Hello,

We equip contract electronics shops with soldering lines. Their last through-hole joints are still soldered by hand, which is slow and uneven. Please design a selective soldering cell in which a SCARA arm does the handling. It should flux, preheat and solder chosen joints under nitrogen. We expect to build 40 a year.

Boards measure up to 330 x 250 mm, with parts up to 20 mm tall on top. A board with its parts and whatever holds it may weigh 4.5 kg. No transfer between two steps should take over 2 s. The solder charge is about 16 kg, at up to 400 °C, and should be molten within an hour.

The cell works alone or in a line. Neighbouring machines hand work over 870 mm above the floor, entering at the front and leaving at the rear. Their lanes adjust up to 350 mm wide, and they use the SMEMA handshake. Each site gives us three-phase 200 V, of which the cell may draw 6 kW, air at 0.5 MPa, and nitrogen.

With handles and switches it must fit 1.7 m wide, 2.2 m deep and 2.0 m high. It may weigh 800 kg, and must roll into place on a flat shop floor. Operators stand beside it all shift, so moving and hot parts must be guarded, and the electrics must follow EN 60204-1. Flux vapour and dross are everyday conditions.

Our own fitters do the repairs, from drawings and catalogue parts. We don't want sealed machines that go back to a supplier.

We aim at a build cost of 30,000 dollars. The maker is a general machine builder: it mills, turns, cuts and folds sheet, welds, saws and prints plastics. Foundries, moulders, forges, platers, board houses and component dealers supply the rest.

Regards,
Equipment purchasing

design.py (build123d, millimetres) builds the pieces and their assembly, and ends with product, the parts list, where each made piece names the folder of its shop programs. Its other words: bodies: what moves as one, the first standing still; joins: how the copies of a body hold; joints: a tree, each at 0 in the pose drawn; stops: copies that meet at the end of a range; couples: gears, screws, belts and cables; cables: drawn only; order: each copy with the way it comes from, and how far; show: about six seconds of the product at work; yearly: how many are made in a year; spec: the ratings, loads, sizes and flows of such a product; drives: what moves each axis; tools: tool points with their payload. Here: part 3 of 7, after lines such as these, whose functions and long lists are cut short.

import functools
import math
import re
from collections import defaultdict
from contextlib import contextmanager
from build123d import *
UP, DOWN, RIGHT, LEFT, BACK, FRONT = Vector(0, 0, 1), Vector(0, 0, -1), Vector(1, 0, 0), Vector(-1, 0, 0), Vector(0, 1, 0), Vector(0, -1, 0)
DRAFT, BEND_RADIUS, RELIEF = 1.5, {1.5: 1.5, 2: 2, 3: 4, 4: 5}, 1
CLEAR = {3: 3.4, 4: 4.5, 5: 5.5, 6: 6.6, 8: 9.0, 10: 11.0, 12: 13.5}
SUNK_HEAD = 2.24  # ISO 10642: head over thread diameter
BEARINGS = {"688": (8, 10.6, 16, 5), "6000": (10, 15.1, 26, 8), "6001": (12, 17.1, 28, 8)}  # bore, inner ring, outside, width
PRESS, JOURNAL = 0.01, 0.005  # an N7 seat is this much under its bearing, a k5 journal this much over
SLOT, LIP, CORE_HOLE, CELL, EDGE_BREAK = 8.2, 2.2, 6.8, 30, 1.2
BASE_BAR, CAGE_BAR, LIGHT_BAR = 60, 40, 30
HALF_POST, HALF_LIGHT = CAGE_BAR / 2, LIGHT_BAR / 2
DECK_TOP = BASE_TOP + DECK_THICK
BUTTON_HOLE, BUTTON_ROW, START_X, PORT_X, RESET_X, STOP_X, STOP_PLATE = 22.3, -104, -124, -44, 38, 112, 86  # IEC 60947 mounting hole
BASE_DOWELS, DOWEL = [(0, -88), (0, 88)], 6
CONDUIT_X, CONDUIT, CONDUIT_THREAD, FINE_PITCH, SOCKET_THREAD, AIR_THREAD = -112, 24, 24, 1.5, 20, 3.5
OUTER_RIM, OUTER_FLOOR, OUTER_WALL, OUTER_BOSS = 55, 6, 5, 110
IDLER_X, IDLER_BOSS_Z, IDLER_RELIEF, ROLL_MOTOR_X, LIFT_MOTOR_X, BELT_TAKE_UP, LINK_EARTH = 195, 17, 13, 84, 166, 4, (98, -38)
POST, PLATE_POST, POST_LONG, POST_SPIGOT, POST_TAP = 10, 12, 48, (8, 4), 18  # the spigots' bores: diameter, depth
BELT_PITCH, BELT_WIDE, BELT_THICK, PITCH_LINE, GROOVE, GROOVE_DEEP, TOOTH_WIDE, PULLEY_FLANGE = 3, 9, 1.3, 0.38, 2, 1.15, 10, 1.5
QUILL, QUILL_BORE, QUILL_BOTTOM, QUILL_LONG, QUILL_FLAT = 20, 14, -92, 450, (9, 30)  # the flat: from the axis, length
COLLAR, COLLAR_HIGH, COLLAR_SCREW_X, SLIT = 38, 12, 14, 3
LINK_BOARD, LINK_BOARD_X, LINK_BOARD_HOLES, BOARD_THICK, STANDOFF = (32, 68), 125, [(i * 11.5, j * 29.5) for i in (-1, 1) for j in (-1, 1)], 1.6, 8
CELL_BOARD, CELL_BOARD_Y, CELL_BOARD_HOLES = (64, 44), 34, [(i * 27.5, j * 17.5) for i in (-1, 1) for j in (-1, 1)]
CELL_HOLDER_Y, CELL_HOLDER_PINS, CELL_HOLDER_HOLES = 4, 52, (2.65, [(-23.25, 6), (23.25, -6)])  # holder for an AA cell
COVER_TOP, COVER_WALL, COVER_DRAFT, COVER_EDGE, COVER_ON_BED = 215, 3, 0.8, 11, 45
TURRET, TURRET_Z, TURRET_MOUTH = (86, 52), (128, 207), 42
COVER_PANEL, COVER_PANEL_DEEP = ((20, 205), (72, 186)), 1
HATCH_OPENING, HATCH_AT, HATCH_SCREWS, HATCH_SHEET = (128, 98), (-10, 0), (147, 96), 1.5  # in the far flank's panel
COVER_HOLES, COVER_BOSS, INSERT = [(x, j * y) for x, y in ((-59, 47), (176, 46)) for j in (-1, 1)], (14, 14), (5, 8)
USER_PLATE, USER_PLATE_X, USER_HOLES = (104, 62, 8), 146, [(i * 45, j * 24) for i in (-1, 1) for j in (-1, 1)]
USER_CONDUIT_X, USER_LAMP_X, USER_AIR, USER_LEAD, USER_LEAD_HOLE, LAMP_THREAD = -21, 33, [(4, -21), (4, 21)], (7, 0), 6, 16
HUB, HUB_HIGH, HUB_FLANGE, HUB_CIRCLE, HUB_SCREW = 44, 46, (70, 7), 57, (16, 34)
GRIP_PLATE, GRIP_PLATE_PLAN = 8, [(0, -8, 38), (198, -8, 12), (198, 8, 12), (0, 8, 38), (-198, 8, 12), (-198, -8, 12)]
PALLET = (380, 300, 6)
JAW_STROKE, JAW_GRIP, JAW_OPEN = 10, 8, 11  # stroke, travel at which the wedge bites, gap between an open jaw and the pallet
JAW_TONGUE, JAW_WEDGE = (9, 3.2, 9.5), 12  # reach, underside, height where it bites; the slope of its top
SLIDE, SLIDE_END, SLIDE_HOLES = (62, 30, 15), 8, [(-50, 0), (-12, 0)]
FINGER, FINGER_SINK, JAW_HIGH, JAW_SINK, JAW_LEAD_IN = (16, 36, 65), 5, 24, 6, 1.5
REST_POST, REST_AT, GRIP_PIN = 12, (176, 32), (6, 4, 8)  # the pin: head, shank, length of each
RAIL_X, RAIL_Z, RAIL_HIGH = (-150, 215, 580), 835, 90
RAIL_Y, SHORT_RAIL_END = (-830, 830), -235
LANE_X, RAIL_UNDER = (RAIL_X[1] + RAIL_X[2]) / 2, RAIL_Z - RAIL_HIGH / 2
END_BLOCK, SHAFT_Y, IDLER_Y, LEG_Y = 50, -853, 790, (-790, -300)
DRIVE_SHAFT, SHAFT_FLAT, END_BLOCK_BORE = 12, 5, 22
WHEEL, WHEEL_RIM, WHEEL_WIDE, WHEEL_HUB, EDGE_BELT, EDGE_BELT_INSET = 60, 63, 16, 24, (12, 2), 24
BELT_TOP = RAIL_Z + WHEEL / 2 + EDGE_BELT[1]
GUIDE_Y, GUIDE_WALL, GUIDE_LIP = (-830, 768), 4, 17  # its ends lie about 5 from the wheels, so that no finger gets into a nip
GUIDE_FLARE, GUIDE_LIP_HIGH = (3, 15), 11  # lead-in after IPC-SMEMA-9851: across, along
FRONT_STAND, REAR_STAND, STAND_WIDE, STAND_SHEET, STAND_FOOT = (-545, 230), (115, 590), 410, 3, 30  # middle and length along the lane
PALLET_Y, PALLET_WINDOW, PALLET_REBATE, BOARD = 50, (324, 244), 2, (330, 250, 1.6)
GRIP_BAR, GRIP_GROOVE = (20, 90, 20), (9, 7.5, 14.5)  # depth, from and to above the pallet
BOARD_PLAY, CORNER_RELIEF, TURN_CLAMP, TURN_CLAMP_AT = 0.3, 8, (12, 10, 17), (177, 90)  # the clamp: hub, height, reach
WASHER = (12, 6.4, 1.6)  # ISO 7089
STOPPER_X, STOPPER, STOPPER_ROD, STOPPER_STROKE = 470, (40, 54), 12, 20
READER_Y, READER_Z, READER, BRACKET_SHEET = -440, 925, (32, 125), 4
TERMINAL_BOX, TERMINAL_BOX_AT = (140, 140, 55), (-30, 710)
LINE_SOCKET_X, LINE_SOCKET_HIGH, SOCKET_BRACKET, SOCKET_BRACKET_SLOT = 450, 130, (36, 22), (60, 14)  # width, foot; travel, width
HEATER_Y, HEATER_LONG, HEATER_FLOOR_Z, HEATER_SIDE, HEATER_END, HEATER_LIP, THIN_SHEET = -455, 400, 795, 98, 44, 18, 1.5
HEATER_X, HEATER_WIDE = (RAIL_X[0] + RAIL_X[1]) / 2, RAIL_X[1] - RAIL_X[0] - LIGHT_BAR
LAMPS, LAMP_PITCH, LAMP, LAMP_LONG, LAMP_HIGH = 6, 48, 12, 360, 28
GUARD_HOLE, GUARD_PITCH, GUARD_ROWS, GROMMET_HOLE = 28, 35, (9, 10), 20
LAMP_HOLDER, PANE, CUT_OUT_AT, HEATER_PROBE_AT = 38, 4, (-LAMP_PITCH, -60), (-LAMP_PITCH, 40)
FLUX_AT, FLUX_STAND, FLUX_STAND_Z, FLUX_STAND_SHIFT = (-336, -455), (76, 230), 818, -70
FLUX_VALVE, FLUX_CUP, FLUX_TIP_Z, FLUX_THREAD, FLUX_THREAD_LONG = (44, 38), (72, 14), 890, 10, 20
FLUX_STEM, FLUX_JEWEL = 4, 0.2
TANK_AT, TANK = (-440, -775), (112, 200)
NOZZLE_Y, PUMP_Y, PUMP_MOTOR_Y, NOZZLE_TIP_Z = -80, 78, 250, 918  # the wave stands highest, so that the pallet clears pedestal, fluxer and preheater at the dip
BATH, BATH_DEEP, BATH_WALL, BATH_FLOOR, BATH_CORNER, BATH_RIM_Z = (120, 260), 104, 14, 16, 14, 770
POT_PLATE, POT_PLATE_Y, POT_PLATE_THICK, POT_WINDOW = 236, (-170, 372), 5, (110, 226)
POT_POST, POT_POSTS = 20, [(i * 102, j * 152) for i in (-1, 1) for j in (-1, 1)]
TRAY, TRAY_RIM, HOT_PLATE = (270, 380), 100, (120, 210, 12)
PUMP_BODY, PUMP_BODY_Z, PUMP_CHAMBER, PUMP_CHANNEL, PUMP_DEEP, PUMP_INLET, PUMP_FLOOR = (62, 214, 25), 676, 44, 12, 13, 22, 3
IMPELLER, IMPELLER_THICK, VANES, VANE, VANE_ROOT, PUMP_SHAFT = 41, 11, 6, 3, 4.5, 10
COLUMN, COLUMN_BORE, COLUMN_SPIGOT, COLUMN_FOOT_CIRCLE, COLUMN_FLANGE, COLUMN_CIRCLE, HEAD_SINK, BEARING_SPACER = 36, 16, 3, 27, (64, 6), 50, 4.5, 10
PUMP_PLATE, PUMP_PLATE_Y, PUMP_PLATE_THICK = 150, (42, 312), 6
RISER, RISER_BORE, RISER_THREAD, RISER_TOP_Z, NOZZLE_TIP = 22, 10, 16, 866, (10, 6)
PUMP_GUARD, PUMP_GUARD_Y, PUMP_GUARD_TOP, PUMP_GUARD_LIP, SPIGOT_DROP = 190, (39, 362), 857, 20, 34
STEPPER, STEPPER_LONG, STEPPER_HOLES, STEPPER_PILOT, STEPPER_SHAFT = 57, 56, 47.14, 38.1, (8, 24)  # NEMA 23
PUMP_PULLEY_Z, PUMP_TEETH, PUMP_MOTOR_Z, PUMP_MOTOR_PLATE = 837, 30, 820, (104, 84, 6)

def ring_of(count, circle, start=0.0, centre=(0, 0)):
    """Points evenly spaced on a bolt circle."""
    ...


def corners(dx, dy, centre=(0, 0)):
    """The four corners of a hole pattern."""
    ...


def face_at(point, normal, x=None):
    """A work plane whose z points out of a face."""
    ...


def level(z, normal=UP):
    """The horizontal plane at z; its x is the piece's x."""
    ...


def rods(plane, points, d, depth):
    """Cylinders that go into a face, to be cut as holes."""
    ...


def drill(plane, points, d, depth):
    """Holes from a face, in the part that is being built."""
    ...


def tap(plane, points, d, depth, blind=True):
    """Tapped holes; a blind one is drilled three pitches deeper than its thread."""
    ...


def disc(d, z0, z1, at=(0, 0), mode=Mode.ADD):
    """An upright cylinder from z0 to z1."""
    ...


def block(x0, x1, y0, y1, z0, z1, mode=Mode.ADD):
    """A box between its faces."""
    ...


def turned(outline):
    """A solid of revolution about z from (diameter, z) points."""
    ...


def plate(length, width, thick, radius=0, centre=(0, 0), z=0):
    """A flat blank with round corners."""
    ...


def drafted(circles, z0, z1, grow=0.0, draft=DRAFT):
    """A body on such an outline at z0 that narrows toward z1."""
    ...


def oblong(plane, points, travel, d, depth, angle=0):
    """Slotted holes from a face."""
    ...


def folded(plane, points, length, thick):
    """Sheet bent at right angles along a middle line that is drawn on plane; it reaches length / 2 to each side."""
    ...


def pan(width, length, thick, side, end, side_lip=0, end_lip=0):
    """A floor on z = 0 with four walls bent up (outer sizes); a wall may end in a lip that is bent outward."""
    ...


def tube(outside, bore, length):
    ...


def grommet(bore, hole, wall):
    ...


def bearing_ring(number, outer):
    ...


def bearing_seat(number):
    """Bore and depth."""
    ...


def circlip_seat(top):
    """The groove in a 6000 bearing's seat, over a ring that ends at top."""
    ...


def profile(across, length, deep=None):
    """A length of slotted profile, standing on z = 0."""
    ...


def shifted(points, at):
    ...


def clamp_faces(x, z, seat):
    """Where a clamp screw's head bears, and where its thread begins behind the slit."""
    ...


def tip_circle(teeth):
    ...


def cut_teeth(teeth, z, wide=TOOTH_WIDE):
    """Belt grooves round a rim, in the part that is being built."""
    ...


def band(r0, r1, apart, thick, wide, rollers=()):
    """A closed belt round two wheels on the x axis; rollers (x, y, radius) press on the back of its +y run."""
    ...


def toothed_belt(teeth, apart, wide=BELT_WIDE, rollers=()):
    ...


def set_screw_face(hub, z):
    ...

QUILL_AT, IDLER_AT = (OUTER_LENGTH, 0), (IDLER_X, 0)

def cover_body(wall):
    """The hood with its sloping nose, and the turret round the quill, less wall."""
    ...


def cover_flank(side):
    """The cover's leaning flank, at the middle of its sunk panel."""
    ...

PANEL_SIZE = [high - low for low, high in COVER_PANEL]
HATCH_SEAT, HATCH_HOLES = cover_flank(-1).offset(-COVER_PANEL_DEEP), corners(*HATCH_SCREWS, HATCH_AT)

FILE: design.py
def make_arm_cover():
    with BuildPart() as cover:
        add(cover_body(0))
        add(cover_body(COVER_WALL), mode=Mode.SUBTRACT)
        add(rods(HATCH_SEAT.offset(0.5), HATCH_HOLES, 11, INSERT[1] + 1.5))
        for side in (-1, 1):
            with BuildSketch(cover_flank(side)):
                RectangleRounded(*PANEL_SIZE, 8)
            extrude(amount=COVER_PANEL_DEEP, both=True, mode=Mode.SUBTRACT)
        with BuildSketch(HATCH_SEAT), Locations(HATCH_AT):
            RectangleRounded(*HATCH_OPENING, 8)
        extrude(amount=-COVER_WALL, mode=Mode.SUBTRACT)
        drill(HATCH_SEAT, HATCH_HOLES, INSERT[0], INSERT[1] + 1)
        for hole in COVER_HOLES:
            disc(COVER_BOSS[0], OUTER_RIM, OUTER_RIM + COVER_BOSS[1], hole)
        drill(level(OUTER_RIM, DOWN), COVER_HOLES, INSERT[0], COVER_BOSS[1])
        disc(TURRET_MOUTH, TURRET_Z[1] - 10, COVER_TOP, QUILL_AT, Mode.SUBTRACT)
        for x, y in USER_HOLES:
            disc(11, COVER_TOP - INSERT[1] - 1, COVER_TOP - 1, (x + USER_PLATE_X, y))
        drill(level(COVER_TOP), shifted(USER_HOLES, (USER_PLATE_X, 0)), INSERT[0], INSERT[1] + 1)
        for x, window in ((3, (USER_PLATE[0] - 16, USER_PLATE[1] - 24)), (USER_AIR[0][0], (16, USER_PLATE[1] - 6))):
            add(plate(*window, 12, 6, (USER_PLATE_X + x, 0), COVER_TOP - 10), mode=Mode.SUBTRACT)
    with BuildPart() as printed:  # it lies across the printer's bed
        add(cover.part, rotation=(0, 0, COVER_ON_BED))
    return printed.part


def make_service_hatch():
    """Behind it lie the plugs of the three motors and of the board, and the earth lug."""
    with BuildPart() as hatch:
        add(plate(PANEL_SIZE[0] - 1, PANEL_SIZE[1] - 1, HATCH_SHEET, 7.5))
        drill(level(HATCH_SHEET), HATCH_HOLES, 5, HATCH_SHEET)
    return hatch.part


def make_threaded_insert():
    return turned([(4, -INSERT[1]), (INSERT[0], -INSERT[1]), (INSERT[0], 0), (4, 0)])


def make_user_plate():
    thick = USER_PLATE[2]
    with BuildPart() as part:
        add(plate(*USER_PLATE, 8))
        drill(level(thick), USER_HOLES, CLEAR[4], thick)
        tap(level(thick), [(USER_CONDUIT_X, 0)], CONDUIT_THREAD, thick, blind=False)
        tap(level(thick), [(USER_LAMP_X, 0)], LAMP_THREAD, thick, blind=False)
        tap(level(thick), USER_AIR, 6, thick, blind=False)
        drill(level(thick), [USER_LEAD], USER_LEAD_HOLE, thick)
    return part.part


def make_lead_bush():
    return grommet(3.2, USER_LEAD_HOLE, USER_PLATE[2])


def make_conduit_fitting():
    return turned([(19, -8), (CONDUIT_THREAD, -8), (CONDUIT_THREAD, 0), (34, 0), (34, 8), (31, 10), (31, 28), (CONDUIT + 0.5, 28), (CONDUIT + 0.5, 10), (19, 10)])


def make_arm_lamp():
    with BuildPart() as lamp:
        add(turned([(0, -14), (LAMP_THREAD, -14), (LAMP_THREAD, 0), (30, 0), (30, 13), (0, 13)]))
        fillet(lamp.faces().sort_by(Axis.Z)[-1].edges(), 9)
    return lamp.part


def make_air_fitting():
    return turned([(3, -AIR_THREAD), (6, -AIR_THREAD), (6, 0), (10, 0), (10, 13), (8, 13), (8, 16), (4.2, 16), (4.2, 4), (3, 4)])


def make_arm_socket():
    """A keyed round socket with its plug."""
    return turned([(0, -14), (SOCKET_THREAD, -14), (SOCKET_THREAD, 0), (26, 0), (26, 4), (22, 4), (22, 10), (27, 10), (27, 24), (20, 26), (20, 46), (0, 46)])


def make_board_spacer():
    """Male and female M3."""
    with BuildPart() as spacer:
        with BuildSketch():
            RegularPolygon(2.75, 6, major_radius=False)
        extrude(amount=STANDOFF)
        disc(3, -4, 0)
        drill(level(STANDOFF), [(0, 0)], 3, 6)
    return spacer.part


def bare_board(size, holes):
    with BuildPart() as board:
        add(plate(*size, BOARD_THICK))
        drill(level(BOARD_THICK), holes, 3.2, BOARD_THICK)
    return board.part


def make_link_board():
    return bare_board(LINK_BOARD, LINK_BOARD_HOLES)


def make_encoder_cell_board():
    d, holes = CELL_HOLDER_HOLES
    with BuildPart() as board:
        add(bare_board(CELL_BOARD, CELL_BOARD_HOLES))
        drill(level(BOARD_THICK), shifted(holes, (0, CELL_HOLDER_Y)), d, BOARD_THICK)
    return board.part


# ---------------------------------------------------------------- Gripper

HUB_SEAT, HUB_THREAD = clamp_faces(*HUB_SCREW, 7)
HUB_HOLES, HUB_SET_SCREW = ring_of(4, HUB_CIRCLE, 45), face_at((-HUB / 2, 0, 20), LEFT)


def hub_outline():
    return [(QUILL + 1, 0), (HUB_FLANGE[0], 0), (HUB_FLANGE[0], HUB_FLANGE[1]), (HUB, HUB_FLANGE[1]), (HUB, HUB_HIGH - 1), (HUB - 2, HUB_HIGH), (QUILL + 1, HUB_HIGH), (QUILL + 0.02, HUB_HIGH - 0.5), (QUILL + 0.02, 0.5)]


def make_gripper_hub():
    """Slit from top to bottom; one screw draws it shut on the quill, and a set screw on the flat clocks it."""
    with BuildPart() as hub:
        add(turned(hub_outline()))
        block(0, HUB_FLANGE[0], -SLIT / 2, SLIT / 2, 0, HUB_HIGH, Mode.SUBTRACT)
        drill(level(HUB_FLANGE[1]), HUB_HOLES, CLEAR[5], HUB_FLANGE[1])
        drill(HUB_SEAT.offset(HUB), [(0, 0)], 10, HUB)
        drill(HUB_SEAT, [(0, 0)], CLEAR[5], 7)
        tap(HUB_THREAD, [(0, 0)], 5, HUB, blind=False)
        tap(HUB_SET_SCREW, [(0, 0)], 5, HUB / 2, blind=False)
    return hub.part


FINGER_X = PALLET[0] / 2 + JAW_OPEN  # inner face of an open finger
SLIDE_X = FINGER_X - SLIDE_END - JAW_STROKE  # outer end of a slide's body
GRIP_PLATE_HOLES = [(side * (SLIDE_X + x), y) for x, y in SLIDE_HOLES for side in (-1, 1)]
REST_POSTS = corners(2 * REST_AT[0], 2 * REST_AT[1])


def make_gripper_plate():
    top = level(GRIP_PLATE)
    with BuildPart() as part:
        add(drafted(GRIP_PLATE_PLAN, 0, GRIP_PLATE, draft=0))
        for side in (-1, 1):
            add(plate(REST_POST + 4, 2 * REST_AT[1] + REST_POST + 4, GRIP_PLATE, 7, (side * REST_AT[0], 0)))
        drill(top, REST_POSTS, CLEAR[6], GRIP_PLATE)
        drill(top, [(0, 0)], QUILL_BORE + 2, GRIP_PLATE)
        oblong(top, [(-80, 0), (80, 0)], 40, 30, GRIP_PLATE)
        drill(top, GRIP_PLATE_HOLES, CLEAR[4], GRIP_PLATE)
        tap(top, HUB_HOLES, 5, GRIP_PLATE, blind=False)
    return part.part


SLIDE_AXIS_Z, SLIDE_RODS = -8, (-8, 8)
SLIDE_FACE, SLIDE_FACE_HOLES = face_at((JAW_STROKE + SLIDE_END, 0, SLIDE_AXIS_Z), RIGHT), [(-9, 0), (9, 0)]


def make_jaw_slide():
    """Air slide: z = 0 is its back, x = 0 its outer end; its closing spring is not drawn"""
    with BuildPart() as body:
        block(-SLIDE[0], 0, -SLIDE[1] / 2, SLIDE[1] / 2, -SLIDE[2], 0)
        drill(face_at((0, 0, SLIDE_AXIS_Z), RIGHT), [(y, 0) for y in SLIDE_RODS], 6.06, 30)
        drill(face_at((-20, 0, SLIDE_AXIS_Z), RIGHT), [(y, 0) for y in SLIDE_RODS], 9.06, JAW_STROKE + 6)
        drill(level(0), SLIDE_HOLES, 4, 8)
    return body.part


def make_jaw_slide_table():
    with BuildPart() as table:
        block(JAW_STROKE, JAW_STROKE + SLIDE_END, -SLIDE[1] / 2, SLIDE[1] / 2, -SLIDE[2], -1)
        add(rods(face_at((JAW_STROKE, 0, SLIDE_AXIS_Z), RIGHT), [(y, 0) for y in SLIDE_RODS], 6, JAW_STROKE + 20))
        add(rods(face_at((-20, 0, SLIDE_AXIS_Z), RIGHT), [(y, 0) for y in SLIDE_RODS], 9, 5))
        drill(SLIDE_FACE, SLIDE_FACE_HOLES, 4, SLIDE_END - 0.5)
    return table.part


FINGER_FACE = face_at((FINGER[0], 0, SLIDE_AXIS_Z + 1), RIGHT)


def make_finger():
    """x = 0 is its inner face, z = 0 its top."""
    with BuildPart() as finger:
        block(0, FINGER[0], -FINGER[1] / 2, FINGER[1] / 2, -FINGER[2], 0)
        drill(FINGER_FACE, SLIDE_FACE_HOLES, CLEAR[4], FINGER[0])
        drill(FINGER_FACE, SLIDE_FACE_HOLES, 8, FINGER_SINK)
        tap(level(-FINGER[2], DOWN), JAW_HOLES, 4, 9)
    return finger.part


JAW_HOLES = [(FINGER[0] / 2, -10), (FINGER[0] / 2, 10)]


WEDGE_RISE = math.tan(math.radians(JAW_WEDGE))
TONGUE_ROOT = JAW_TONGUE[2] + (JAW_OPEN - JAW_GRIP) * WEDGE_RISE


def make_jaw():
    """Its tongue is a wedge that enters the grip bar's groove and presses the bar up against two rest posts.
    Friction keeps it in under load, with or without air, and the slide's spring does where flux has taken the friction; z = 0 is its underside."""
    reach, low, _ = JAW_TONGUE
    with BuildPart() as jaw:
        with BuildSketch(Plane.XZ) as side:
            Polygon((0, 0), (FINGER[0], 0), (FINGER[0], JAW_HIGH), (0, JAW_HIGH), (0, TONGUE_ROOT), (-reach, TONGUE_ROOT - reach * WEDGE_RISE), (-reach, low), (0, low), align=None)
            chamfer(side.vertices().sort_by_distance((-reach, low))[0], JAW_LEAD_IN)
        extrude(amount=FINGER[1] / 2, both=True)
        drill(level(0, DOWN), JAW_HOLES, CLEAR[4], JAW_HIGH)
        drill(level(0, DOWN), JAW_HOLES, 8, JAW_SINK)
    return jaw.part


REST_POST_LONG, REST_POST_TAP = 1 + FINGER[2] + JAW_HIGH - JAW_TONGUE[2] + GRIP_GROOVE[2] - GRIP_BAR[2], 12


def make_rest_post():
    """Four of them hold the pallet level; z = 0 is the end that the grip bar is pressed against."""
    with BuildPart() as post:
        disc(REST_POST, 0, REST_POST_LONG)
        tap(level(REST_POST_LONG), [(0, 0)], 6, REST_POST_TAP)
        drill(level(0, DOWN), [(0, 0)], GRIP_PIN[1], GRIP_PIN[2] + 1)
    return post.part


def make_grip_pin():
    """Its head hangs under z = 0 and enters the grip bar; it takes the side loads, so that the jaws don't."""
    head, shank, long = GRIP_PIN
    loose, tight = head - 0.04, shank + 2 * PRESS
    return turned([(0, -long), (head / 2, -long), (loose, 3 - long), (loose, 0), (tight, 0), (tight, long - 0.5), (shank - 1, long), (0, long)])


def make_diamond_pin():
    """The same, relieved along x, which points at the round pin."""
    head, _, long = GRIP_PIN
    with BuildPart() as pin:
        add(make_grip_pin())
        with BuildSketch():
            Circle(head)
            Polygon((0.4 * head, 0), (0, 0.7 * head), (-0.4 * head, 0), (0, -0.7 * head), align=None, mode=Mode.SUBTRACT)
        extrude(amount=-long, mode=Mode.SUBTRACT)
    return pin.part


def make_dowel():
    return turned([(0, 0), (DOWEL - 1, 0), (DOWEL, 0.5), (DOWEL, 23.5), (DOWEL - 1, 24), (0, 24)])


# ---------------------------------------------------------------- Conveyor

RAIL_TAPS, RAIL_TAP_DEEP = [(0, -CELL), (0, CELL)], 20


def lane_rail(end):
    """Its outer cores are tapped for the rail end."""
    with BuildPart() as rail:
        add(profile(LIGHT_BAR, end - RAIL_Y[0], RAIL_HIGH))
        tap(level(0, DOWN), RAIL_TAPS, 8, RAIL_TAP_DEEP, blind=False)
    return rail.part


def make_conveyor_rail():
    return lane_rail(RAIL_Y[1])


def make_short_rail():
    return lane_rail(SHORT_RAIL_END)


def make_rail_leg():
    return profile(LIGHT_BAR, RAIL_UNDER - DECK_TOP)


def stand_feet(stand):
    return corners(STAND_WIDE + STAND_FOOT + 4, stand[1] - 60)


def stand_bolts(stand):
    return corners(RAIL_X[2] - RAIL_X[1], stand[1] - 80)


STOPPER_EARS = [(-28, 0), (28, 0)]
STOPPER_Y = PALLET_Y + PALLET[0] / 2 + STOPPER_ROD / 2
STOPPER_HOLES = shifted(STOPPER_EARS, (STOPPER_X - LANE_X, STOPPER_Y - REAR_STAND[0]))


def stand(size, more=()):
    """A hat section that carries both long rails; z = 0 is the deck."""
    wall, top, foot = (STAND_WIDE - STAND_SHEET) / 2, RAIL_UNDER - DECK_TOP, STAND_WIDE / 2 + STAND_FOOT
    half = [(wall, top - STAND_SHEET / 2), (wall, STAND_SHEET / 2), (foot, STAND_SHEET / 2)]
    with BuildPart() as part:
        add(folded(Plane.XZ, [(-u, v) for u, v in half[::-1]] + half, size[1], STAND_SHEET))
        drill(level(STAND_SHEET), stand_feet(size), 8, STAND_SHEET)
        drill(level(top), stand_bolts(size), 7, STAND_SHEET)
        if more:
            drill(level(top), more, CLEAR[5], STAND_SHEET)
    return part.part


def make_front_stand():
    return stand(FRONT_STAND)


TERMINAL_BOX_SEAT = face_at((STAND_WIDE / 2, TERMINAL_BOX_AT[0] - REAR_STAND[0], TERMINAL_BOX_AT[1] - DECK_TOP), RIGHT)
TERMINAL_BOX_EARS = [(i * (TERMINAL_BOX[0] / 2 + 9), 0) for i in (-1, 1)]


def make_rear_stand():
    with BuildPart() as part:
        add(stand(REAR_STAND, STOPPER_HOLES))
        drill(TERMINAL_BOX_SEAT, TERMINAL_BOX_EARS, CLEAR[5], STAND_SHEET)
    return part.part


def make_terminal_box():
    """Takes the leads of the stopper's switches; z = 0 is its back."""
    wide, high, deep = TERMINAL_BOX
    with BuildPart() as box:
        add(plate(wide + 36, 24, 3, 4))
        add(plate(wide, high, deep - 8, 5))
        add(plate(wide + 2, high + 2, 8, 6, z=deep - 8))
        drill(level(3), TERMINAL_BOX_EARS, CLEAR[5], 3)
    return box.part

LINE_SOCKET_SEAT = face_at((0, SOCKET_BRACKET[1] + BRACKET_SHEET, LINE_SOCKET_HIGH), BACK, LEFT)


def make_socket_bracket():
    """Stands on the base's front and rear rails, under the lane's inlet and outlet."""
    (wide, foot), middle = SOCKET_BRACKET, BRACKET_SHEET / 2
    with BuildPart() as bracket:
        add(folded(Plane.YZ, [(-12, middle), (foot + middle, middle), (foot + middle, LINE_SOCKET_HIGH + wide / 2)], wide, BRACKET_SHEET))
        drill(level(BRACKET_SHEET), [(0, 0)], CLEAR[6], BRACKET_SHEET)
        drill(LINE_SOCKET_SEAT, [(0, 0)], BUTTON_HOLE, BRACKET_SHEET)
        oblong(LINE_SOCKET_SEAT, [(0, -LINE_SOCKET_HIGH / 2)], *SOCKET_BRACKET_SLOT, BRACKET_SHEET, 90)
    return bracket.part


def make_line_socket():
    """Carries the SMEMA handshake with a neighbouring machine."""
    return turned([(0, -24), (22, -24), (22, 0), (30, 0), (30, 4), (24, 4), (24, 14), (19, 14), (19, 6), (0, 6)])


END_BLOCK_FRONT = face_at((0, RAIL_Y[0] - END_BLOCK - SHAFT_Y, LIGHT_BAR / 2), FRONT, RIGHT)
END_BLOCK_BOLTS, END_BLOCK_SINK, GEAR_MOTOR_HOLES = [(-CELL, 0), (CELL, 0)], 9, [(-39.5, 0), (39.5, 0)]


def make_rail_end():
    """Bears the drive shaft, which lies along z; the seat opens toward the lane."""
    with BuildPart() as end:
        add(plate(RAIL_HIGH, END_BLOCK, LIGHT_BAR, centre=(0, RAIL_Y[0] - END_BLOCK / 2 - SHAFT_Y)))
        drill(level(LIGHT_BAR), [(0, 0)], *bearing_seat("6001"))
        drill(level(LIGHT_BAR), [(0, 0)], END_BLOCK_BORE, LIGHT_BAR)
        drill(END_BLOCK_FRONT, END_BLOCK_BOLTS, CLEAR[8], END_BLOCK)
        drill(END_BLOCK_FRONT, END_BLOCK_BOLTS, 14, END_BLOCK_SINK)
        tap(level(LIGHT_BAR), GEAR_MOTOR_HOLES, 4, 12)
    return end.part


GEAR_MOTOR, GEAR_MOTOR_COLLAR = 46, 12
SHAFT_X = (RAIL_X[0], RAIL_X[2])
WHEEL_SCREW_Z = 9
SHAFT_FLATS = [(x - SHAFT_X[0] - 5, x - SHAFT_X[0] + 5) for x in (RAIL_X[0] + HALF_LIGHT + GEAR_MOTOR + GEAR_MOTOR_COLLAR / 2, RAIL_X[1] + HALF_LIGHT + WHEEL_SCREW_Z, RAIL_X[2] - HALF_LIGHT - WHEEL_SCREW_Z)]


def make_drive_shaft():
    """Lies along x; a flat under each set screw."""
    with BuildPart() as shaft:
        with BuildSketch(Plane.YZ):
            Circle(DRIVE_SHAFT / 2)
        extrude(amount=SHAFT_X[1] - SHAFT_X[0])
        for x0, x1 in SHAFT_FLATS:
            block(x0, x1, -DRIVE_SHAFT, DRIVE_SHAFT, SHAFT_FLAT, DRIVE_SHAFT, Mode.SUBTRACT)
    return shaft.part


def wheel_rim():
    """From the rail's side outward: a flat track between two low flanges."""
    z0, z1 = EDGE_BELT_INSET - WHEEL_WIDE / 2, EDGE_BELT_INSET + WHEEL_WIDE / 2
    return [(WHEEL_RIM, z0), (WHEEL_RIM, z0 + 1.5), (WHEEL, z0 + 1.5), (WHEEL, z1 - 1.5), (WHEEL_RIM, z1 - 1.5), (WHEEL_RIM, z1)]


def drive_wheel_outline():
    rim, bore = wheel_rim(), DRIVE_SHAFT + 0.02
    return [(bore, 0), (16.5, 0), (16.5, 1), (WHEEL_HUB, 1), (WHEEL_HUB, rim[0][1]), *rim, (bore, rim[-1][1])]


def make_drive_wheel():
    with BuildPart() as wheel:
        add(turned(drive_wheel_outline()))
        tap(set_screw_face(WHEEL_HUB, WHEEL_SCREW_Z), [(0, 0)], 5, WHEEL_HUB / 2, blind=False)
    return wheel.part


IDLER_BEARING_Z, IDLER_BEARING_TOP = (EDGE_BELT_INSET + k * BEARINGS["6000"][3] / 2 for k in (-1, 1))


def idler_wheel_outline():
    rim, outside, (seat, _) = wheel_rim(), BEARINGS["6000"][2], bearing_seat("6000")
    return [(outside - 4, rim[0][1]), *rim, (outside + 1, rim[-1][1]), (seat, rim[-1][1] - 0.5), *circlip_seat(IDLER_BEARING_TOP), (seat, IDLER_BEARING_Z), (outside - 4, IDLER_BEARING_Z)]


def make_idler_wheel():
    return turned(idler_wheel_outline())


def idler_pin_outline():
    """It ends just short of the bearing's face, so that the washer clamps the ring."""
    journal, shoulder, end = BEARINGS["6000"][0] + JOURNAL, BEARINGS["6000"][1] - 1, IDLER_BEARING_TOP - 0.1
    return [(CLEAR[6], 0), (20, 0), (20, 10), (shoulder, 10), (shoulder, IDLER_BEARING_Z), (journal, IDLER_BEARING_Z), (journal, end - 0.3), (journal - 0.6, end), (CLEAR[6], end)]


def make_idler_pin():
    return turned(idler_pin_outline())


def make_idler_washer():
    return tube(*WASHER)


def make_edge_belt():
    return band(WHEEL / 2, WHEEL / 2, IDLER_Y - SHAFT_Y, EDGE_BELT[1], EDGE_BELT[0])


def guide_outline():
    """Web on the rail's middle slot, a shelf inside each run of the belt and a lip beside the pallet; x is out from the rail, y is up from the slot."""
    shelf, low, reach, lip = WHEEL / 2, 1 - WHEEL / 2, EDGE_BELT_INSET + EDGE_BELT[0] / 2, GUIDE_LIP - GUIDE_WALL
    return [(0, low), (reach, low), (reach, low + GUIDE_WALL), (GUIDE_WALL, low + GUIDE_WALL), (GUIDE_WALL, shelf - GUIDE_WALL), (reach, shelf - GUIDE_WALL), (reach, shelf),
            (GUIDE_LIP, shelf), (GUIDE_LIP, shelf + 8), (lip + 1, shelf + GUIDE_LIP_HIGH), (lip, shelf + GUIDE_LIP_HIGH), (lip, shelf), (0, shelf)]


GUIDE_LONG = GUIDE_Y[1] - GUIDE_Y[0]
GUIDE_FACE, GUIDE_HOLES = face_at((GUIDE_WALL, 0, 0), RIGHT), [(0, z) for z in (40, GUIDE_LONG / 2, GUIDE_LONG - 40)]


GUIDE_SHELF = face_at((0, WHEEL / 2, 0), BACK, UP)  # x along the guide, y out from the rail


def make_belt_guide():
    """Its lip is flared at both ends, to lead the pallet in."""
    across, along = GUIDE_FLARE
    with BuildPart() as guide:
        with BuildSketch():
            Polygon(*guide_outline(), align=None)
        extrude(amount=GUIDE_LONG)
        with BuildSketch(GUIDE_SHELF):
            Polygon((0, GUIDE_LIP - across), (along, GUIDE_LIP), (0, GUIDE_LIP), align=None)
            Polygon((GUIDE_LONG, GUIDE_LIP - across), (GUIDE_LONG, GUIDE_LIP), (GUIDE_LONG - along, GUIDE_LIP), align=None)
        extrude(amount=GUIDE_LIP_HIGH, mode=Mode.SUBTRACT)
        drill(GUIDE_FACE, GUIDE_HOLES, CLEAR[6], GUIDE_WALL)
    return guide.part


def make_conveyor_motor():
    """A stepper on a hollow-shaft worm gear; z = 0 is its flange, +x is up."""
    with BuildPart() as motor:
        add(plate(RAIL_HIGH, 44, 5, 5, z=-5))
        add(plate(62, 50, GEAR_MOTOR, 8, z=-GEAR_MOTOR))
        block(-108, -31, -26, 30, -GEAR_MOTOR - 16, -GEAR_MOTOR + 40)
        block(-47, -31, -8, 8, -GEAR_MOTOR - 16, -5, Mode.SUBTRACT)
        disc(22.1, -GEAR_MOTOR, 0, mode=Mode.SUBTRACT)
        disc(36.1, -32.05, -13.95, mode=Mode.SUBTRACT)
        drill(level(0), GEAR_MOTOR_HOLES, CLEAR[4], 5)
    return motor.part


GEAR_MOTOR_SCREW = set_screw_face(22, -GEAR_MOTOR - GEAR_MOTOR_COLLAR / 2)


def make_conveyor_motor_shaft():
    end = -GEAR_MOTOR - GEAR_MOTOR_COLLAR
    with BuildPart() as sleeve:
        add(turned([(DRIVE_SHAFT, end), (22, end), (22, -32), (36, -32), (36, -14), (22, -14), (22, -1), (DRIVE_SHAFT, -1)]))
        drill(GEAR_MOTOR_SCREW, [(0, 0)], 5, 11)
    return sleeve.part


def make_stopper():
    side, high = STOPPER
    with BuildPart() as body:
        add(plate(side, side, high, 5))
        add(plate(70, 24, 5, 4))
        disc(STOPPER_ROD + 0.06, 40, high, mode=Mode.SUBTRACT)
        disc(25.06, 40 - STOPPER_STROKE, 46, mode=Mode.SUBTRACT)
        drill(level(5), STOPPER_EARS, CLEAR[5], 5)
    return body.part


def make_stopper_rod():
    return turned([(0, 40), (25, 40), (25, 46), (STOPPER_ROD, 46), (STOPPER_ROD, BELT_TOP - RAIL_UNDER + 14), (0, BELT_TOP - RAIL_UNDER + 14)])


GRIP_BAR_X = PALLET[0] / 2 - GRIP_BAR[0] / 2
GRIP_BAR_HOLES, GRIP_PIN_AT = [(-3, -18), (-3, 18)], (REST_AT[0] - GRIP_BAR_X, REST_AT[1])
TURN_CLAMPS, BOARD_RELIEFS = corners(2 * TURN_CLAMP_AT[0], 2 * TURN_CLAMP_AT[1]), corners(BOARD[0] - 2, BOARD[1] - 2)
PALLET_HOLES = [(side * (GRIP_BAR_X + x), y) for x, y in GRIP_BAR_HOLES for side in (-1, 1)] + TURN_CLAMPS


def board_rebate():
    return plate(BOARD[0] + 2 * BOARD_PLAY, BOARD[1] + 2 * BOARD_PLAY, PALLET_REBATE, 3.5, z=PALLET[2] - PALLET_REBATE)


def make_pallet():
    """A frame with a rebate whose corners are relieved for a square board; x is its length.
    Each size of board has a pallet routed for it, with the same outline and grip bars: this one takes the largest."""
    length, width, thick = PALLET
    with BuildPart() as pallet:
        add(plate(length, width, thick, 6))
        add(plate(*PALLET_WINDOW, thick, 5), mode=Mode.SUBTRACT)
        add(board_rebate(), mode=Mode.SUBTRACT)
        drill(level(thick), BOARD_RELIEFS, CORNER_RELIEF, PALLET_REBATE)
        with Locations([Plane((x, y, 0), z_dir=DOWN) for x, y in PALLET_HOLES]):
            CounterSinkHole(CLEAR[4] / 2, SUNK_HEAD * 2, counter_sink_angle=90)
    return pallet.part


def make_grip_bar():
    """Its groove faces +x; the reamed hole takes a pin of the gripper."""
    (thick, long, high), (deep, low, top) = GRIP_BAR, GRIP_GROOVE
    with BuildPart() as part:
        add(plate(thick, long, high))
        block(thick / 2 - deep, thick, -long, long, low, top, Mode.SUBTRACT)
        tap(level(0, DOWN), GRIP_BAR_HOLES, 4, 9)
        drill(level(high), [GRIP_PIN_AT], GRIP_PIN[0], high)
    return part.part


def make_turn_clamp():
    """Its nose reaches along -x onto the board; the spring in its hub and its quarter turn are not drawn"""
    hub, high, reach = TURN_CLAMP
    with BuildPart() as clamp:
        disc(hub, 0, high)
        add(plate(reach + 3, 8, 3, 2, ((3 - reach) / 2, 0), 2))
        disc(3.5, BOARD[2] - PALLET_REBATE, 2, (2.5 - reach, 0))
        drill(level(0, DOWN), [(0, 0)], 4, high - 2)
    return clamp.part


def make_work_board():
    return plate(*BOARD)


READER_X, READER_FOOT = -24, READER_Z - RAIL_Z - RAIL_HIGH / 2


def make_reader_bracket():
    """Stands on the rail; its upright carries the reader over the lane."""
    middle = BRACKET_SHEET / 2
    with BuildPart() as bracket:
        add(folded(Plane.XZ, [(16, middle), (READER_X + middle, middle), (READER_X + middle, READER_FOOT + 20)], 60, BRACKET_SHEET))
        drill(level(BRACKET_SHEET), [(0, 0)], CLEAR[6], BRACKET_SHEET)
        drill(face_at((READER_X, 0, READER_FOOT), LEFT), [(0, 0)], BUTTON_HOLE, BRACKET_SHEET)
    return bracket.part


def make_code_reader():
    d, long = READER
    return turned([(0, -14), (22, -14), (22, 0), (d, 0), (d, long - 3), (d - 6, long), (0, long)])


def make_pallet_sensor():
    """Looks across the lane from the top of a rail."""
    with BuildPart() as sensor:
        add(plate(24, 44, 4, 3, (0, 10)))
        block(-12, 12, 12, 32, 0, 13)
        drill(level(4), [(0, 0)], CLEAR[6], 4)
    return sensor.part


def make_sensor_box():
    """Gathers the lane's leads; z = 0 lies on the rail's side, y points up."""
    with BuildPart() as box:
        add(plate(24, 40, 4, 3, (0, -6)))
        block(-24, 24, -62, -14, 0, 44)
        drill(level(4), [(0, 0)], CLEAR[6], 4)
    return box.part


# ---------------------------------------------------------------- Preheater and fluxer

LAMP_X = [(k - (LAMPS - 1) / 2) * LAMP_PITCH for k in range(LAMPS)]
LAMP_FEET = [(0, j * (LAMP_LONG / 2 - 10)) for j in (-1, 1)]
HEATER_GUARD_HOLES = corners(HEATER_WIDE - 60, HEATER_LONG + HEATER_LIP + 2)
HEATER_BOLTS = [(j * 140, RAIL_Z + CELL - HEATER_FLOOR_Z) for j in (-1, 1)]
HEATER_PORT, HEATER_EARTH = (0, -HEATER_LONG / 2 + 45), (48, -HEATER_LONG / 2 + 45)


def make_preheater_trough():
    """Polished inside, as the lamps' reflector."""
    with BuildPart() as trough:
        add(pan(HEATER_WIDE, HEATER_LONG, THIN_SHEET, HEATER_SIDE, HEATER_END, end_lip=HEATER_LIP))
        drill(level(THIN_SHEET), [(x, y) for x in LAMP_X for _, y in LAMP_FEET], CLEAR[4], THIN_SHEET)
        drill(level(THIN_SHEET), [HEATER_EARTH], CLEAR[5], THIN_SHEET)
        drill(level(THIN_SHEET), [CUT_OUT_AT, HEATER_PROBE_AT], CLEAR[6], THIN_SHEET)
        drill(level(THIN_SHEET), [HEATER_PORT], GROMMET_HOLE, THIN_SHEET)
        drill(level(HEATER_END), HEATER_GUARD_HOLES, CLEAR[4], THIN_SHEET)
        drill(face_at((HEATER_WIDE / 2, 0, 0), RIGHT), HEATER_BOLTS, 7.5, HEATER_WIDE)
    return trough.part


def make_grommet():
    return grommet(13, GROMMET_HOLE, THIN_SHEET)


def make_lamp_guard():
    with BuildPart() as guard:
        with BuildSketch():
            RectangleRounded(HEATER_WIDE - 8, HEATER_LONG + 2 * HEATER_LIP, 3)
            with GridLocations(GUARD_PITCH, GUARD_PITCH + 3, *GUARD_ROWS):
                Circle(GUARD_HOLE / 2, mode=Mode.SUBTRACT)
        extrude(amount=THIN_SHEET)
        drill(level(THIN_SHEET), HEATER_GUARD_HOLES, CLEAR[4], THIN_SHEET)
    return guard.part


def make_quartz_lamp():
    with BuildPart() as lamp:
        with Locations((0, 0, LAMP_HIGH)):
            Cylinder(LAMP / 2, LAMP_LONG - 20, rotation=(90, 0, 0))
        for foot in LAMP_FEET:
            add(plate(20, 20, LAMP_HOLDER, 3, foot))
        drill(level(0, DOWN), LAMP_FEET, 4, 9)
    return lamp.part


def make_lamp_pane():
    """Lies on the lamps' holders, under the guard: it passes the infrared, and keeps fingers, parts and flux off tubes and leads."""
    return plate(HEATER_WIDE - 2 * THIN_SHEET - 2, HEATER_LONG - 2 * THIN_SHEET - 2, PANE, 3)


def make_thermal_cut_out():
    """Hangs under z = 0 on its stud, with its reset button downward."""
    return turned([(0, -20), (5, -20), (5, -16), (20, -16), (20, 0), (6, 0), (6, 9), (0, 9)])


def make_preheater_probe():
    """Its tip stands between two lamps."""
    return turned([(0, -16), (8, -16), (8, -5), (12, -5), (12, 0), (6, 0), (6, 9), (3, 9), (3, LAMP_HOLDER - 4), (0, LAMP_HOLDER - 4)])


FLUX_STAND_FEET = [(-62, FLUX_STAND_SHIFT + j * 80) for j in (-1, 1)]
FLUX_VALVE_HOLES = [(0, -15), (0, 15)]


def make_flux_stand():
    """A Z section; z = 0 is the deck, and the flux jet stands over the origin."""
    (wide, long), top, middle = FLUX_STAND, FLUX_STAND_Z - DECK_TOP, BRACKET_SHEET / 2
    with BuildPart() as part:
        add(folded(Plane.XZ.offset(-FLUX_STAND_SHIFT), [(-wide / 2 - 40, middle), (-wide / 2, middle), (-wide / 2, top - middle), (wide / 2, top - middle)], long, BRACKET_SHEET))
        drill(level(BRACKET_SHEET), FLUX_STAND_FEET, 8, BRACKET_SHEET)
        drill(level(top), FLUX_VALVE_HOLES, CLEAR[4], BRACKET_SHEET)
    return part.part


FLUX_TIP = FLUX_TIP_Z - FLUX_STAND_Z


def make_flux_valve():
    """Seat and jewel lie at the tip of its stem: at 0.5 bar a pulse of 4 ms throws 1 microlitre."""
    side, high = FLUX_VALVE
    with BuildPart() as valve:
        add(plate(side, side, high, 8))
        drill(level(high), [(0, 0)], FLUX_THREAD, FLUX_THREAD_LONG + 2)
        disc(FLUX_STEM, high - FLUX_THREAD_LONG - 2, FLUX_TIP)
        drill(level(FLUX_TIP), [(0, 0)], FLUX_JEWEL, 1)
        drill(level(0, DOWN), FLUX_VALVE_HOLES, 4, 9)
    return valve.part


def flux_cup_outline():
    d, high = FLUX_CUP
    return [(FLUX_THREAD + 0.5, 0), (d, 0), (d, high), (d - 6, high), (d - 6, 4), (FLUX_THREAD + 0.5, 4)]


def make_flux_cup():
    """Catches the drops that fall back."""
    return turned(flux_cup_outline())


def flux_nozzle_outline():
    tip, end, bore = FLUX_TIP - FLUX_VALVE[1], -FLUX_THREAD_LONG, FLUX_STEM + 0.2
    return [(bore, end), (FLUX_THREAD - 2, end), (FLUX_THREAD, end + 1), (FLUX_THREAD, 4), (26, 4), (26, tip - 10), (8, tip - 3), (8, tip), (bore, tip)]


def make_flux_nozzle():
    """Sheathes the valve's stem, and holds the cup down."""
    return turned(flux_nozzle_outline())


TANK_EARS = [(-TANK[0] / 2 - 11, 0), (TANK[0] / 2 + 11, 0)]


def make_flux_tank():
    d, high = TANK
    with BuildPart() as tank:
        disc(d, 0, high)
        fillet(tank.faces().sort_by(Axis.Z)[-1].edges(), 34)
        add(plate(d + 44, 30, 4, 8))
        disc(30, high, high + 10)
        drill(level(4), TANK_EARS, CLEAR[6], 4)
    return tank.part


# ---------------------------------------------------------------- Solder unit

BATH_SCREWS = [(i * (BATH[0] + BATH_WALL) / 2, y) for i in (-1, 1) for y in (-95, 0, 95)]
BATH_UNDER = BATH_RIM_Z - BATH_DEEP - BATH_FLOOR
POT_LEAD_Z = BATH_UNDER - 7
HOT_PLATE_HOLES = corners(HOT_PLATE[0] - 24, HOT_PLATE[1] - 50)
POT_TOP = BATH_RIM_Z + POT_PLATE_THICK
BATH_PLAN = [(i * (BATH[0] / 2 - BATH_CORNER), j * (BATH[1] / 2 - BATH_CORNER), BATH_CORNER) for i, j in ((1, -1), (1, 1), (-1, 1), (-1, -1))]


def bath_room(top=BATH_RIM_Z):
    with BuildPart() as room:
        add(drafted(BATH_PLAN, top, BATH_RIM_Z - BATH_DEEP, (top - BATH_RIM_Z) * math.tan(math.radians(DRAFT))))
        fillet(room.faces().sort_by(Axis.Z)[0].edges(), 6)
    return room.part


def bath_body(stock=0):
    with BuildPart() as bath:
        add(drafted(BATH_PLAN, BATH_RIM_Z + stock, BATH_UNDER - stock, BATH_WALL + stock * math.tan(math.radians(DRAFT))))
        add(bath_room(BATH_RIM_Z + stock), mode=Mode.SUBTRACT)
    return bath.part


def make_solder_bath():
    """Holds 16 kg of solder, 84 deep; the solder is not drawn"""
    with BuildPart() as bath:
        add(bath_body())
        tap(level(BATH_RIM_Z), BATH_SCREWS, 5, 10)
        tap(level(BATH_UNDER, DOWN), HOT_PLATE_HOLES, 5, 8)
    return bath.part


def make_heating_plate():
    with BuildPart() as part:
        add(plate(*HOT_PLATE, 6))
        drill(level(HOT_PLATE[2]), HOT_PLATE_HOLES, CLEAR[5], HOT_PLATE[2])
    return part.part


POT_POST_LONG = BATH_RIM_Z - DECK_TOP - THIN_SHEET
JACKET_IN = (POT_POSTS[-1][0] + POT_POST / 2, POT_POSTS[-1][1] + POT_POST / 2)
JACKET_SCREW_Z = (50, POT_POST_LONG - 40)


def make_pot_liner():
    """Moulded ceramic fibre round the bath."""
    with BuildPart() as liner:
        add(plate(2 * JACKET_IN[0] - 2, 2 * JACKET_IN[1] - 2, POT_POST_LONG - 0.5))
        add(plate(BATH[0] + 2 * BATH_WALL + 2, BATH[1] + 2 * BATH_WALL + 2, POT_POST_LONG, BATH_CORNER + BATH_WALL, z=BATH_UNDER - 22 - DECK_TOP), mode=Mode.SUBTRACT)
        for post in POT_POSTS:
            add(plate(POT_POST + 0.4, POT_POST + 0.4, POT_POST_LONG, centre=post), mode=Mode.SUBTRACT)
        drill(face_at((0, JACKET_IN[1], POT_LEAD_Z - DECK_TOP - THIN_SHEET), BACK), [(0, 0)], 16, 40)
    return liner.part


POT_POST_SIDE = face_at((POT_POST / 2, 0, 0), RIGHT)


def make_pot_post():
    with BuildPart() as post:
        add(plate(POT_POST, POT_POST, POT_POST_LONG))
        tap(level(0, DOWN), [(0, 0)], 8, 16)
        tap(level(POT_POST_LONG), [(0, 0)], 6, 13)
        tap(POT_POST_SIDE, [(0, z) for z in JACKET_SCREW_Z], 4, 8)
    return post.part


def make_spill_tray():
    """A channel whose ends are welded shut; the posts are screwed down over its only holes."""
    x, floor = (TRAY[0] - THIN_SHEET) / 2, THIN_SHEET / 2
    with BuildPart() as tray:
        add(folded(Plane.XZ, [(-x, TRAY_RIM), (-x, floor), (x, floor), (x, TRAY_RIM)], TRAY[1] - 2 * THIN_SHEET, THIN_SHEET))
        drill(level(THIN_SHEET), POT_POSTS, CLEAR[8], THIN_SHEET)
    return tray.part


def make_tray_end():
    return plate(TRAY[0], TRAY_RIM, THIN_SHEET, BEND_RADIUS[THIN_SHEET] + THIN_SHEET)


def make_pot_jacket():
    """One of two halves; z = 0 is the tray's floor."""
    x, y, high = JACKET_IN[0] + THIN_SHEET / 2, JACKET_IN[1] + THIN_SHEET / 2 + 1, POT_POST_LONG - 1
    with BuildPart() as jacket:
        add(folded(level(high / 2), [(x, 0.5), (x, y), (-x, y), (-x, 0.5)], high, THIN_SHEET))
        drill(face_at((x + THIN_SHEET, POT_POSTS[-1][1], 0), RIGHT), [(0, z) for z in JACKET_SCREW_Z], 5, 2 * x + 2 * THIN_SHEET)
        drill(face_at((0, y + THIN_SHEET, POT_LEAD_Z - DECK_TOP - THIN_SHEET), BACK), [(0, 0)], GROMMET_HOLE, 2 * THIN_SHEET)
    return jacket.part


def sunk_holes(top, points, d):
    with Locations([(x, y, top) for x, y in points]):
        CounterSinkHole(CLEAR[d] / 2, SUNK_HEAD * d / 2, counter_sink_angle=90)


PUMP_PLATE_HOLES = [(i * 66, y) for i in (-1, 1) for y in (60, 190)]
POT_LID_HOLES = [(i * 66, y) for i in (-1, 1) for y in (-128, 26)]
PUMP_GUARD_MIDDLE, PUMP_GUARD_LONG = sum(PUMP_GUARD_Y) / 2, PUMP_GUARD_Y[1] - PUMP_GUARD_Y[0]
PUMP_GUARD_HOLES = corners(PUMP_GUARD + PUMP_GUARD_LIP + 2, PUMP_GUARD_LONG - 60)
MOTOR_WELL = (76, 76)


def make_pot_top_plate():
    top = level(POT_PLATE_THICK)
    with BuildPart() as part:
        add(plate(POT_PLATE, POT_PLATE_Y[1] - POT_PLATE_Y[0], POT_PLATE_THICK, 5, (0, sum(POT_PLATE_Y) / 2)))
        add(plate(*POT_WINDOW, POT_PLATE_THICK, 8), mode=Mode.SUBTRACT)
        add(plate(*MOTOR_WELL, POT_PLATE_THICK, 6, (0, PUMP_MOTOR_Y)), mode=Mode.SUBTRACT)
        sunk_holes(POT_PLATE_THICK, BATH_SCREWS, 5)
        sunk_holes(POT_PLATE_THICK, POT_POSTS, 6)
        tap(top, PUMP_PLATE_HOLES + POT_LID_HOLES + shifted(PUMP_GUARD_HOLES, (0, PUMP_GUARD_MIDDLE)), 4, POT_PLATE_THICK, blind=False)
    return part.part


PUMP_FLOOR_HOLES, PUMP_FLOOR_TAP = [(i * 21, y) for i in (-1, 1) for y in (-95, 35)], 10
COLUMN_FOOT_HOLES = ring_of(3, COLUMN_FOOT_CIRCLE)


def make_pump_body():
    """Impeller chamber and channel open downward; z = 0 is its underside."""
    high = PUMP_BODY[2]
    with BuildPart() as body:
        add(plate(*PUMP_BODY, 12))
        with BuildSketch() as channel:
            with Locations((0, PUMP_Y)):
                Circle(PUMP_CHAMBER / 2)
            with Locations((0, (PUMP_Y + NOZZLE_Y) / 2)):
                SlotCenterToCenter(PUMP_Y - NOZZLE_Y, PUMP_CHANNEL, rotation=90)
            with Locations((0, NOZZLE_Y)):
                Circle(RISER_THREAD / 2 + 2)
        extrude(amount=PUMP_DEEP, mode=Mode.SUBTRACT)
        drill(level(high), [(0, PUMP_Y)], COLUMN, COLUMN_SPIGOT)
        drill(level(high), [(0, PUMP_Y)], COLUMN_BORE, high)
        drill(level(high), shifted(COLUMN_FOOT_HOLES, (0, PUMP_Y)), CLEAR[4], high)
        drill(level(PUMP_DEEP + HEAD_SINK), shifted(COLUMN_FOOT_HOLES, (0, PUMP_Y)), 8, HEAD_SINK)
        tap(level(high), [(0, NOZZLE_Y)], RISER_THREAD, high - PUMP_DEEP, blind=False)
        tap(level(0, DOWN), [(x, -y) for x, y in PUMP_FLOOR_HOLES], 4, PUMP_FLOOR_TAP)
    return body.part


def make_pump_floor():
    with BuildPart() as floor:
        add(plate(*PUMP_BODY[:2], PUMP_FLOOR, 12))
        drill(level(PUMP_FLOOR), [(0, PUMP_Y)], PUMP_INLET, PUMP_FLOOR)
        drill(level(PUMP_FLOOR), PUMP_FLOOR_HOLES, CLEAR[4], PUMP_FLOOR)
    return floor.part


def make_impeller():
    with BuildPart() as impeller:
        with BuildSketch() as star:
            with PolarLocations(IMPELLER / 4, VANES):
                Rectangle(IMPELLER / 2, VANE)
            fillet(star.vertices().sort_by_distance((0, 0))[:VANES], VANE_ROOT)
            Circle(IMPELLER / 2, mode=Mode.INTERSECT)
        extrude(amount=IMPELLER_THICK)
        tap(level(IMPELLER_THICK), [(0, 0)], 8, IMPELLER_THICK, blind=False)
    return impeller.part


PUMP_TOP, PUMP_PLATE_TOP = PUMP_BODY_Z + PUMP_BODY[2], POT_TOP + PUMP_PLATE_THICK
PUMP_BEARING_Z = [PUMP_PLATE_TOP + 11 + k * (BEARINGS["6000"][3] + BEARING_SPACER) for k in (0, 1)]
PUMP_BEARING_TOP = PUMP_BEARING_Z[1] + BEARINGS["6000"][3]
COLUMN_FOOT, COLUMN_TOP, IMPELLER_Z = PUMP_TOP - COLUMN_SPIGOT, PUMP_BEARING_TOP + 4.5, PUMP_BODY_Z + 1


def column_outline():
    outside, (seat, _), (flange, thick), stem = BEARINGS["6000"][2], bearing_seat("6000"), COLUMN_FLANGE, COLUMN - 0.04
    return [(COLUMN_BORE, COLUMN_FOOT), (stem - 1, COLUMN_FOOT), (stem, COLUMN_FOOT + 0.5), (stem, PUMP_PLATE_TOP), (flange, PUMP_PLATE_TOP), (flange, PUMP_PLATE_TOP + thick),
            (COLUMN, PUMP_PLATE_TOP + thick), (COLUMN, COLUMN_TOP), (outside + 1, COLUMN_TOP), (seat, COLUMN_TOP - 0.5), *circlip_seat(PUMP_BEARING_TOP),
            (seat, PUMP_BEARING_Z[0]), (outside - 4, PUMP_BEARING_Z[0]), (outside - 4, PUMP_BEARING_Z[0] - 8), (COLUMN_BORE, PUMP_BEARING_Z[0] - 8)]


def make_pump_column():
    """Hangs the pump from its plate, and holds both bearings above the melt; three screws clock the body on its foot."""
    with BuildPart() as column:
        add(turned(column_outline()))
        drill(level(PUMP_PLATE_TOP + COLUMN_FLANGE[1]), ring_of(4, COLUMN_CIRCLE, 45), CLEAR[4], COLUMN_FLANGE[1])
        tap(level(COLUMN_FOOT, DOWN), COLUMN_FOOT_HOLES, 4, 9)
    return column.part


def pump_shaft_outline():
    shoulder, top, journal, end = IMPELLER_Z + IMPELLER_THICK, PUMP_PULLEY_Z + TOOTH_WIDE + 2, PUMP_SHAFT + JOURNAL, PUMP_SHAFT - 0.02
    return [(0, IMPELLER_Z), (6.5, IMPELLER_Z), (8, IMPELLER_Z + 0.75), (8, shoulder - 2.5), (6, shoulder - 2.5), (6, shoulder), (14, shoulder), (14, PUMP_BEARING_Z[0]),
            (journal, PUMP_BEARING_Z[0]), (journal, PUMP_BEARING_TOP), (end, PUMP_BEARING_TOP + 0.5), (end, top - 0.5), (end - 1, top), (0, top)]


PUMP_SCREW_Z, PUMP_FLAT = -5, 4.5


def make_pump_shaft():
    with BuildPart() as shaft:
        add(turned(pump_shaft_outline()))
        block(PUMP_FLAT, 8, -8, 8, PUMP_PULLEY_Z + PUMP_SCREW_Z - 3, PUMP_PULLEY_Z + PUMP_SCREW_Z + 3, Mode.SUBTRACT)
    return shaft.part


def make_pump_bearing_outer():
    return bearing_ring("6000", True)


def make_pump_bearing_inner():
    return bearing_ring("6000", False)


def make_bearing_spacer():
    return tube(14, PUMP_SHAFT + 0.2, BEARING_SPACER)


def stock_pulley(bore):
    tips = tip_circle(PUMP_TEETH)
    with BuildPart() as pulley:
        add(turned([(bore, -9), (15, -9), (15, -8), (20, -8), (20, -1), (tips + 4, -1), (tips + 4, 0), (tips, 0), (tips, TOOTH_WIDE), (tips + 4, TOOTH_WIDE), (tips + 4, TOOTH_WIDE + 1), (bore, TOOTH_WIDE + 1)]))
        cut_teeth(PUMP_TEETH, 0)
        drill(set_screw_face(20, PUMP_SCREW_Z), [(0, 0)], 4, 10)
    return pulley.part


def make_pump_pulley():
    return stock_pulley(PUMP_SHAFT)


def make_pump_motor_pulley():
    return stock_pulley(STEPPER_SHAFT[0])


def make_pump_belt():
    return toothed_belt((PUMP_TEETH, PUMP_TEETH), PUMP_MOTOR_Y - PUMP_Y)


PUMP_MOTOR_POSTS, STEPPER_BOLTS = corners(90, 60), corners(STEPPER_HOLES, STEPPER_HOLES)


def make_pump_plate():
    top = level(PUMP_PLATE_THICK)
    with BuildPart() as part:
        add(plate(PUMP_PLATE, PUMP_PLATE_Y[1] - PUMP_PLATE_Y[0], PUMP_PLATE_THICK, 5, (0, sum(PUMP_PLATE_Y) / 2)))
        add(plate(MOTOR_WELL[0] - 6, MOTOR_WELL[1], PUMP_PLATE_THICK, 6, (0, PUMP_MOTOR_Y)), mode=Mode.SUBTRACT)
        drill(top, [(0, PUMP_Y)], COLUMN + 0.5, PUMP_PLATE_THICK)
        drill(top, PUMP_PLATE_HOLES, CLEAR[4], PUMP_PLATE_THICK)
        tap(top, ring_of(4, COLUMN_CIRCLE, 45, (0, PUMP_Y)), 4, PUMP_PLATE_THICK, blind=False)
        tap(top, shifted(PUMP_MOTOR_POSTS, (0, PUMP_MOTOR_Y)), 5, PUMP_PLATE_THICK, blind=False)
    return part.part


def make_pump_motor_plate():
    """Slotted, to tension the belt."""
    thick = PUMP_MOTOR_PLATE[2]
    with BuildPart() as part:
        add(plate(*PUMP_MOTOR_PLATE, 5))
        drill(level(thick), [(0, 0)], STEPPER_PILOT + 0.4, thick)
        oblong(level(thick), PUMP_MOTOR_POSTS, BELT_TAKE_UP + 2, CLEAR[5], thick, 90)
        tap(level(thick), STEPPER_BOLTS, 4, thick, blind=False)
    return part.part


def make_pump_motor_post():
    return tube(POST, CLEAR[5], PUMP_MOTOR_Z - PUMP_PLATE_TOP)


def make_pump_motor():
    with BuildPart() as case:
        add(plate(STEPPER, STEPPER, 5, 4, z=-5))
        with BuildSketch(level(-5)) as stator:
            Rectangle(STEPPER, STEPPER)
            chamfer(stator.vertices(), 16)
        extrude(amount=5 - STEPPER_LONG)
        disc(STEPPER_PILOT, 0, 1.6)
        disc(STEPPER_SHAFT[0] + 0.1, 4 - STEPPER_LONG, 2, mode=Mode.SUBTRACT)
        disc(36.6, 9.95 - STEPPER_LONG, -9.95, mode=Mode.SUBTRACT)
        drill(level(0), STEPPER_BOLTS, CLEAR[4], 5)
    return case.part


def make_pump_motor_rotor():
    shaft, out = STEPPER_SHAFT
    with BuildPart() as rotor:
        disc(shaft, 5 - STEPPER_LONG, out)
        disc(36, 10 - STEPPER_LONG, -10)
        block(shaft / 2 - 0.5, shaft, -shaft, shaft, 5, out, Mode.SUBTRACT)
    return rotor.part
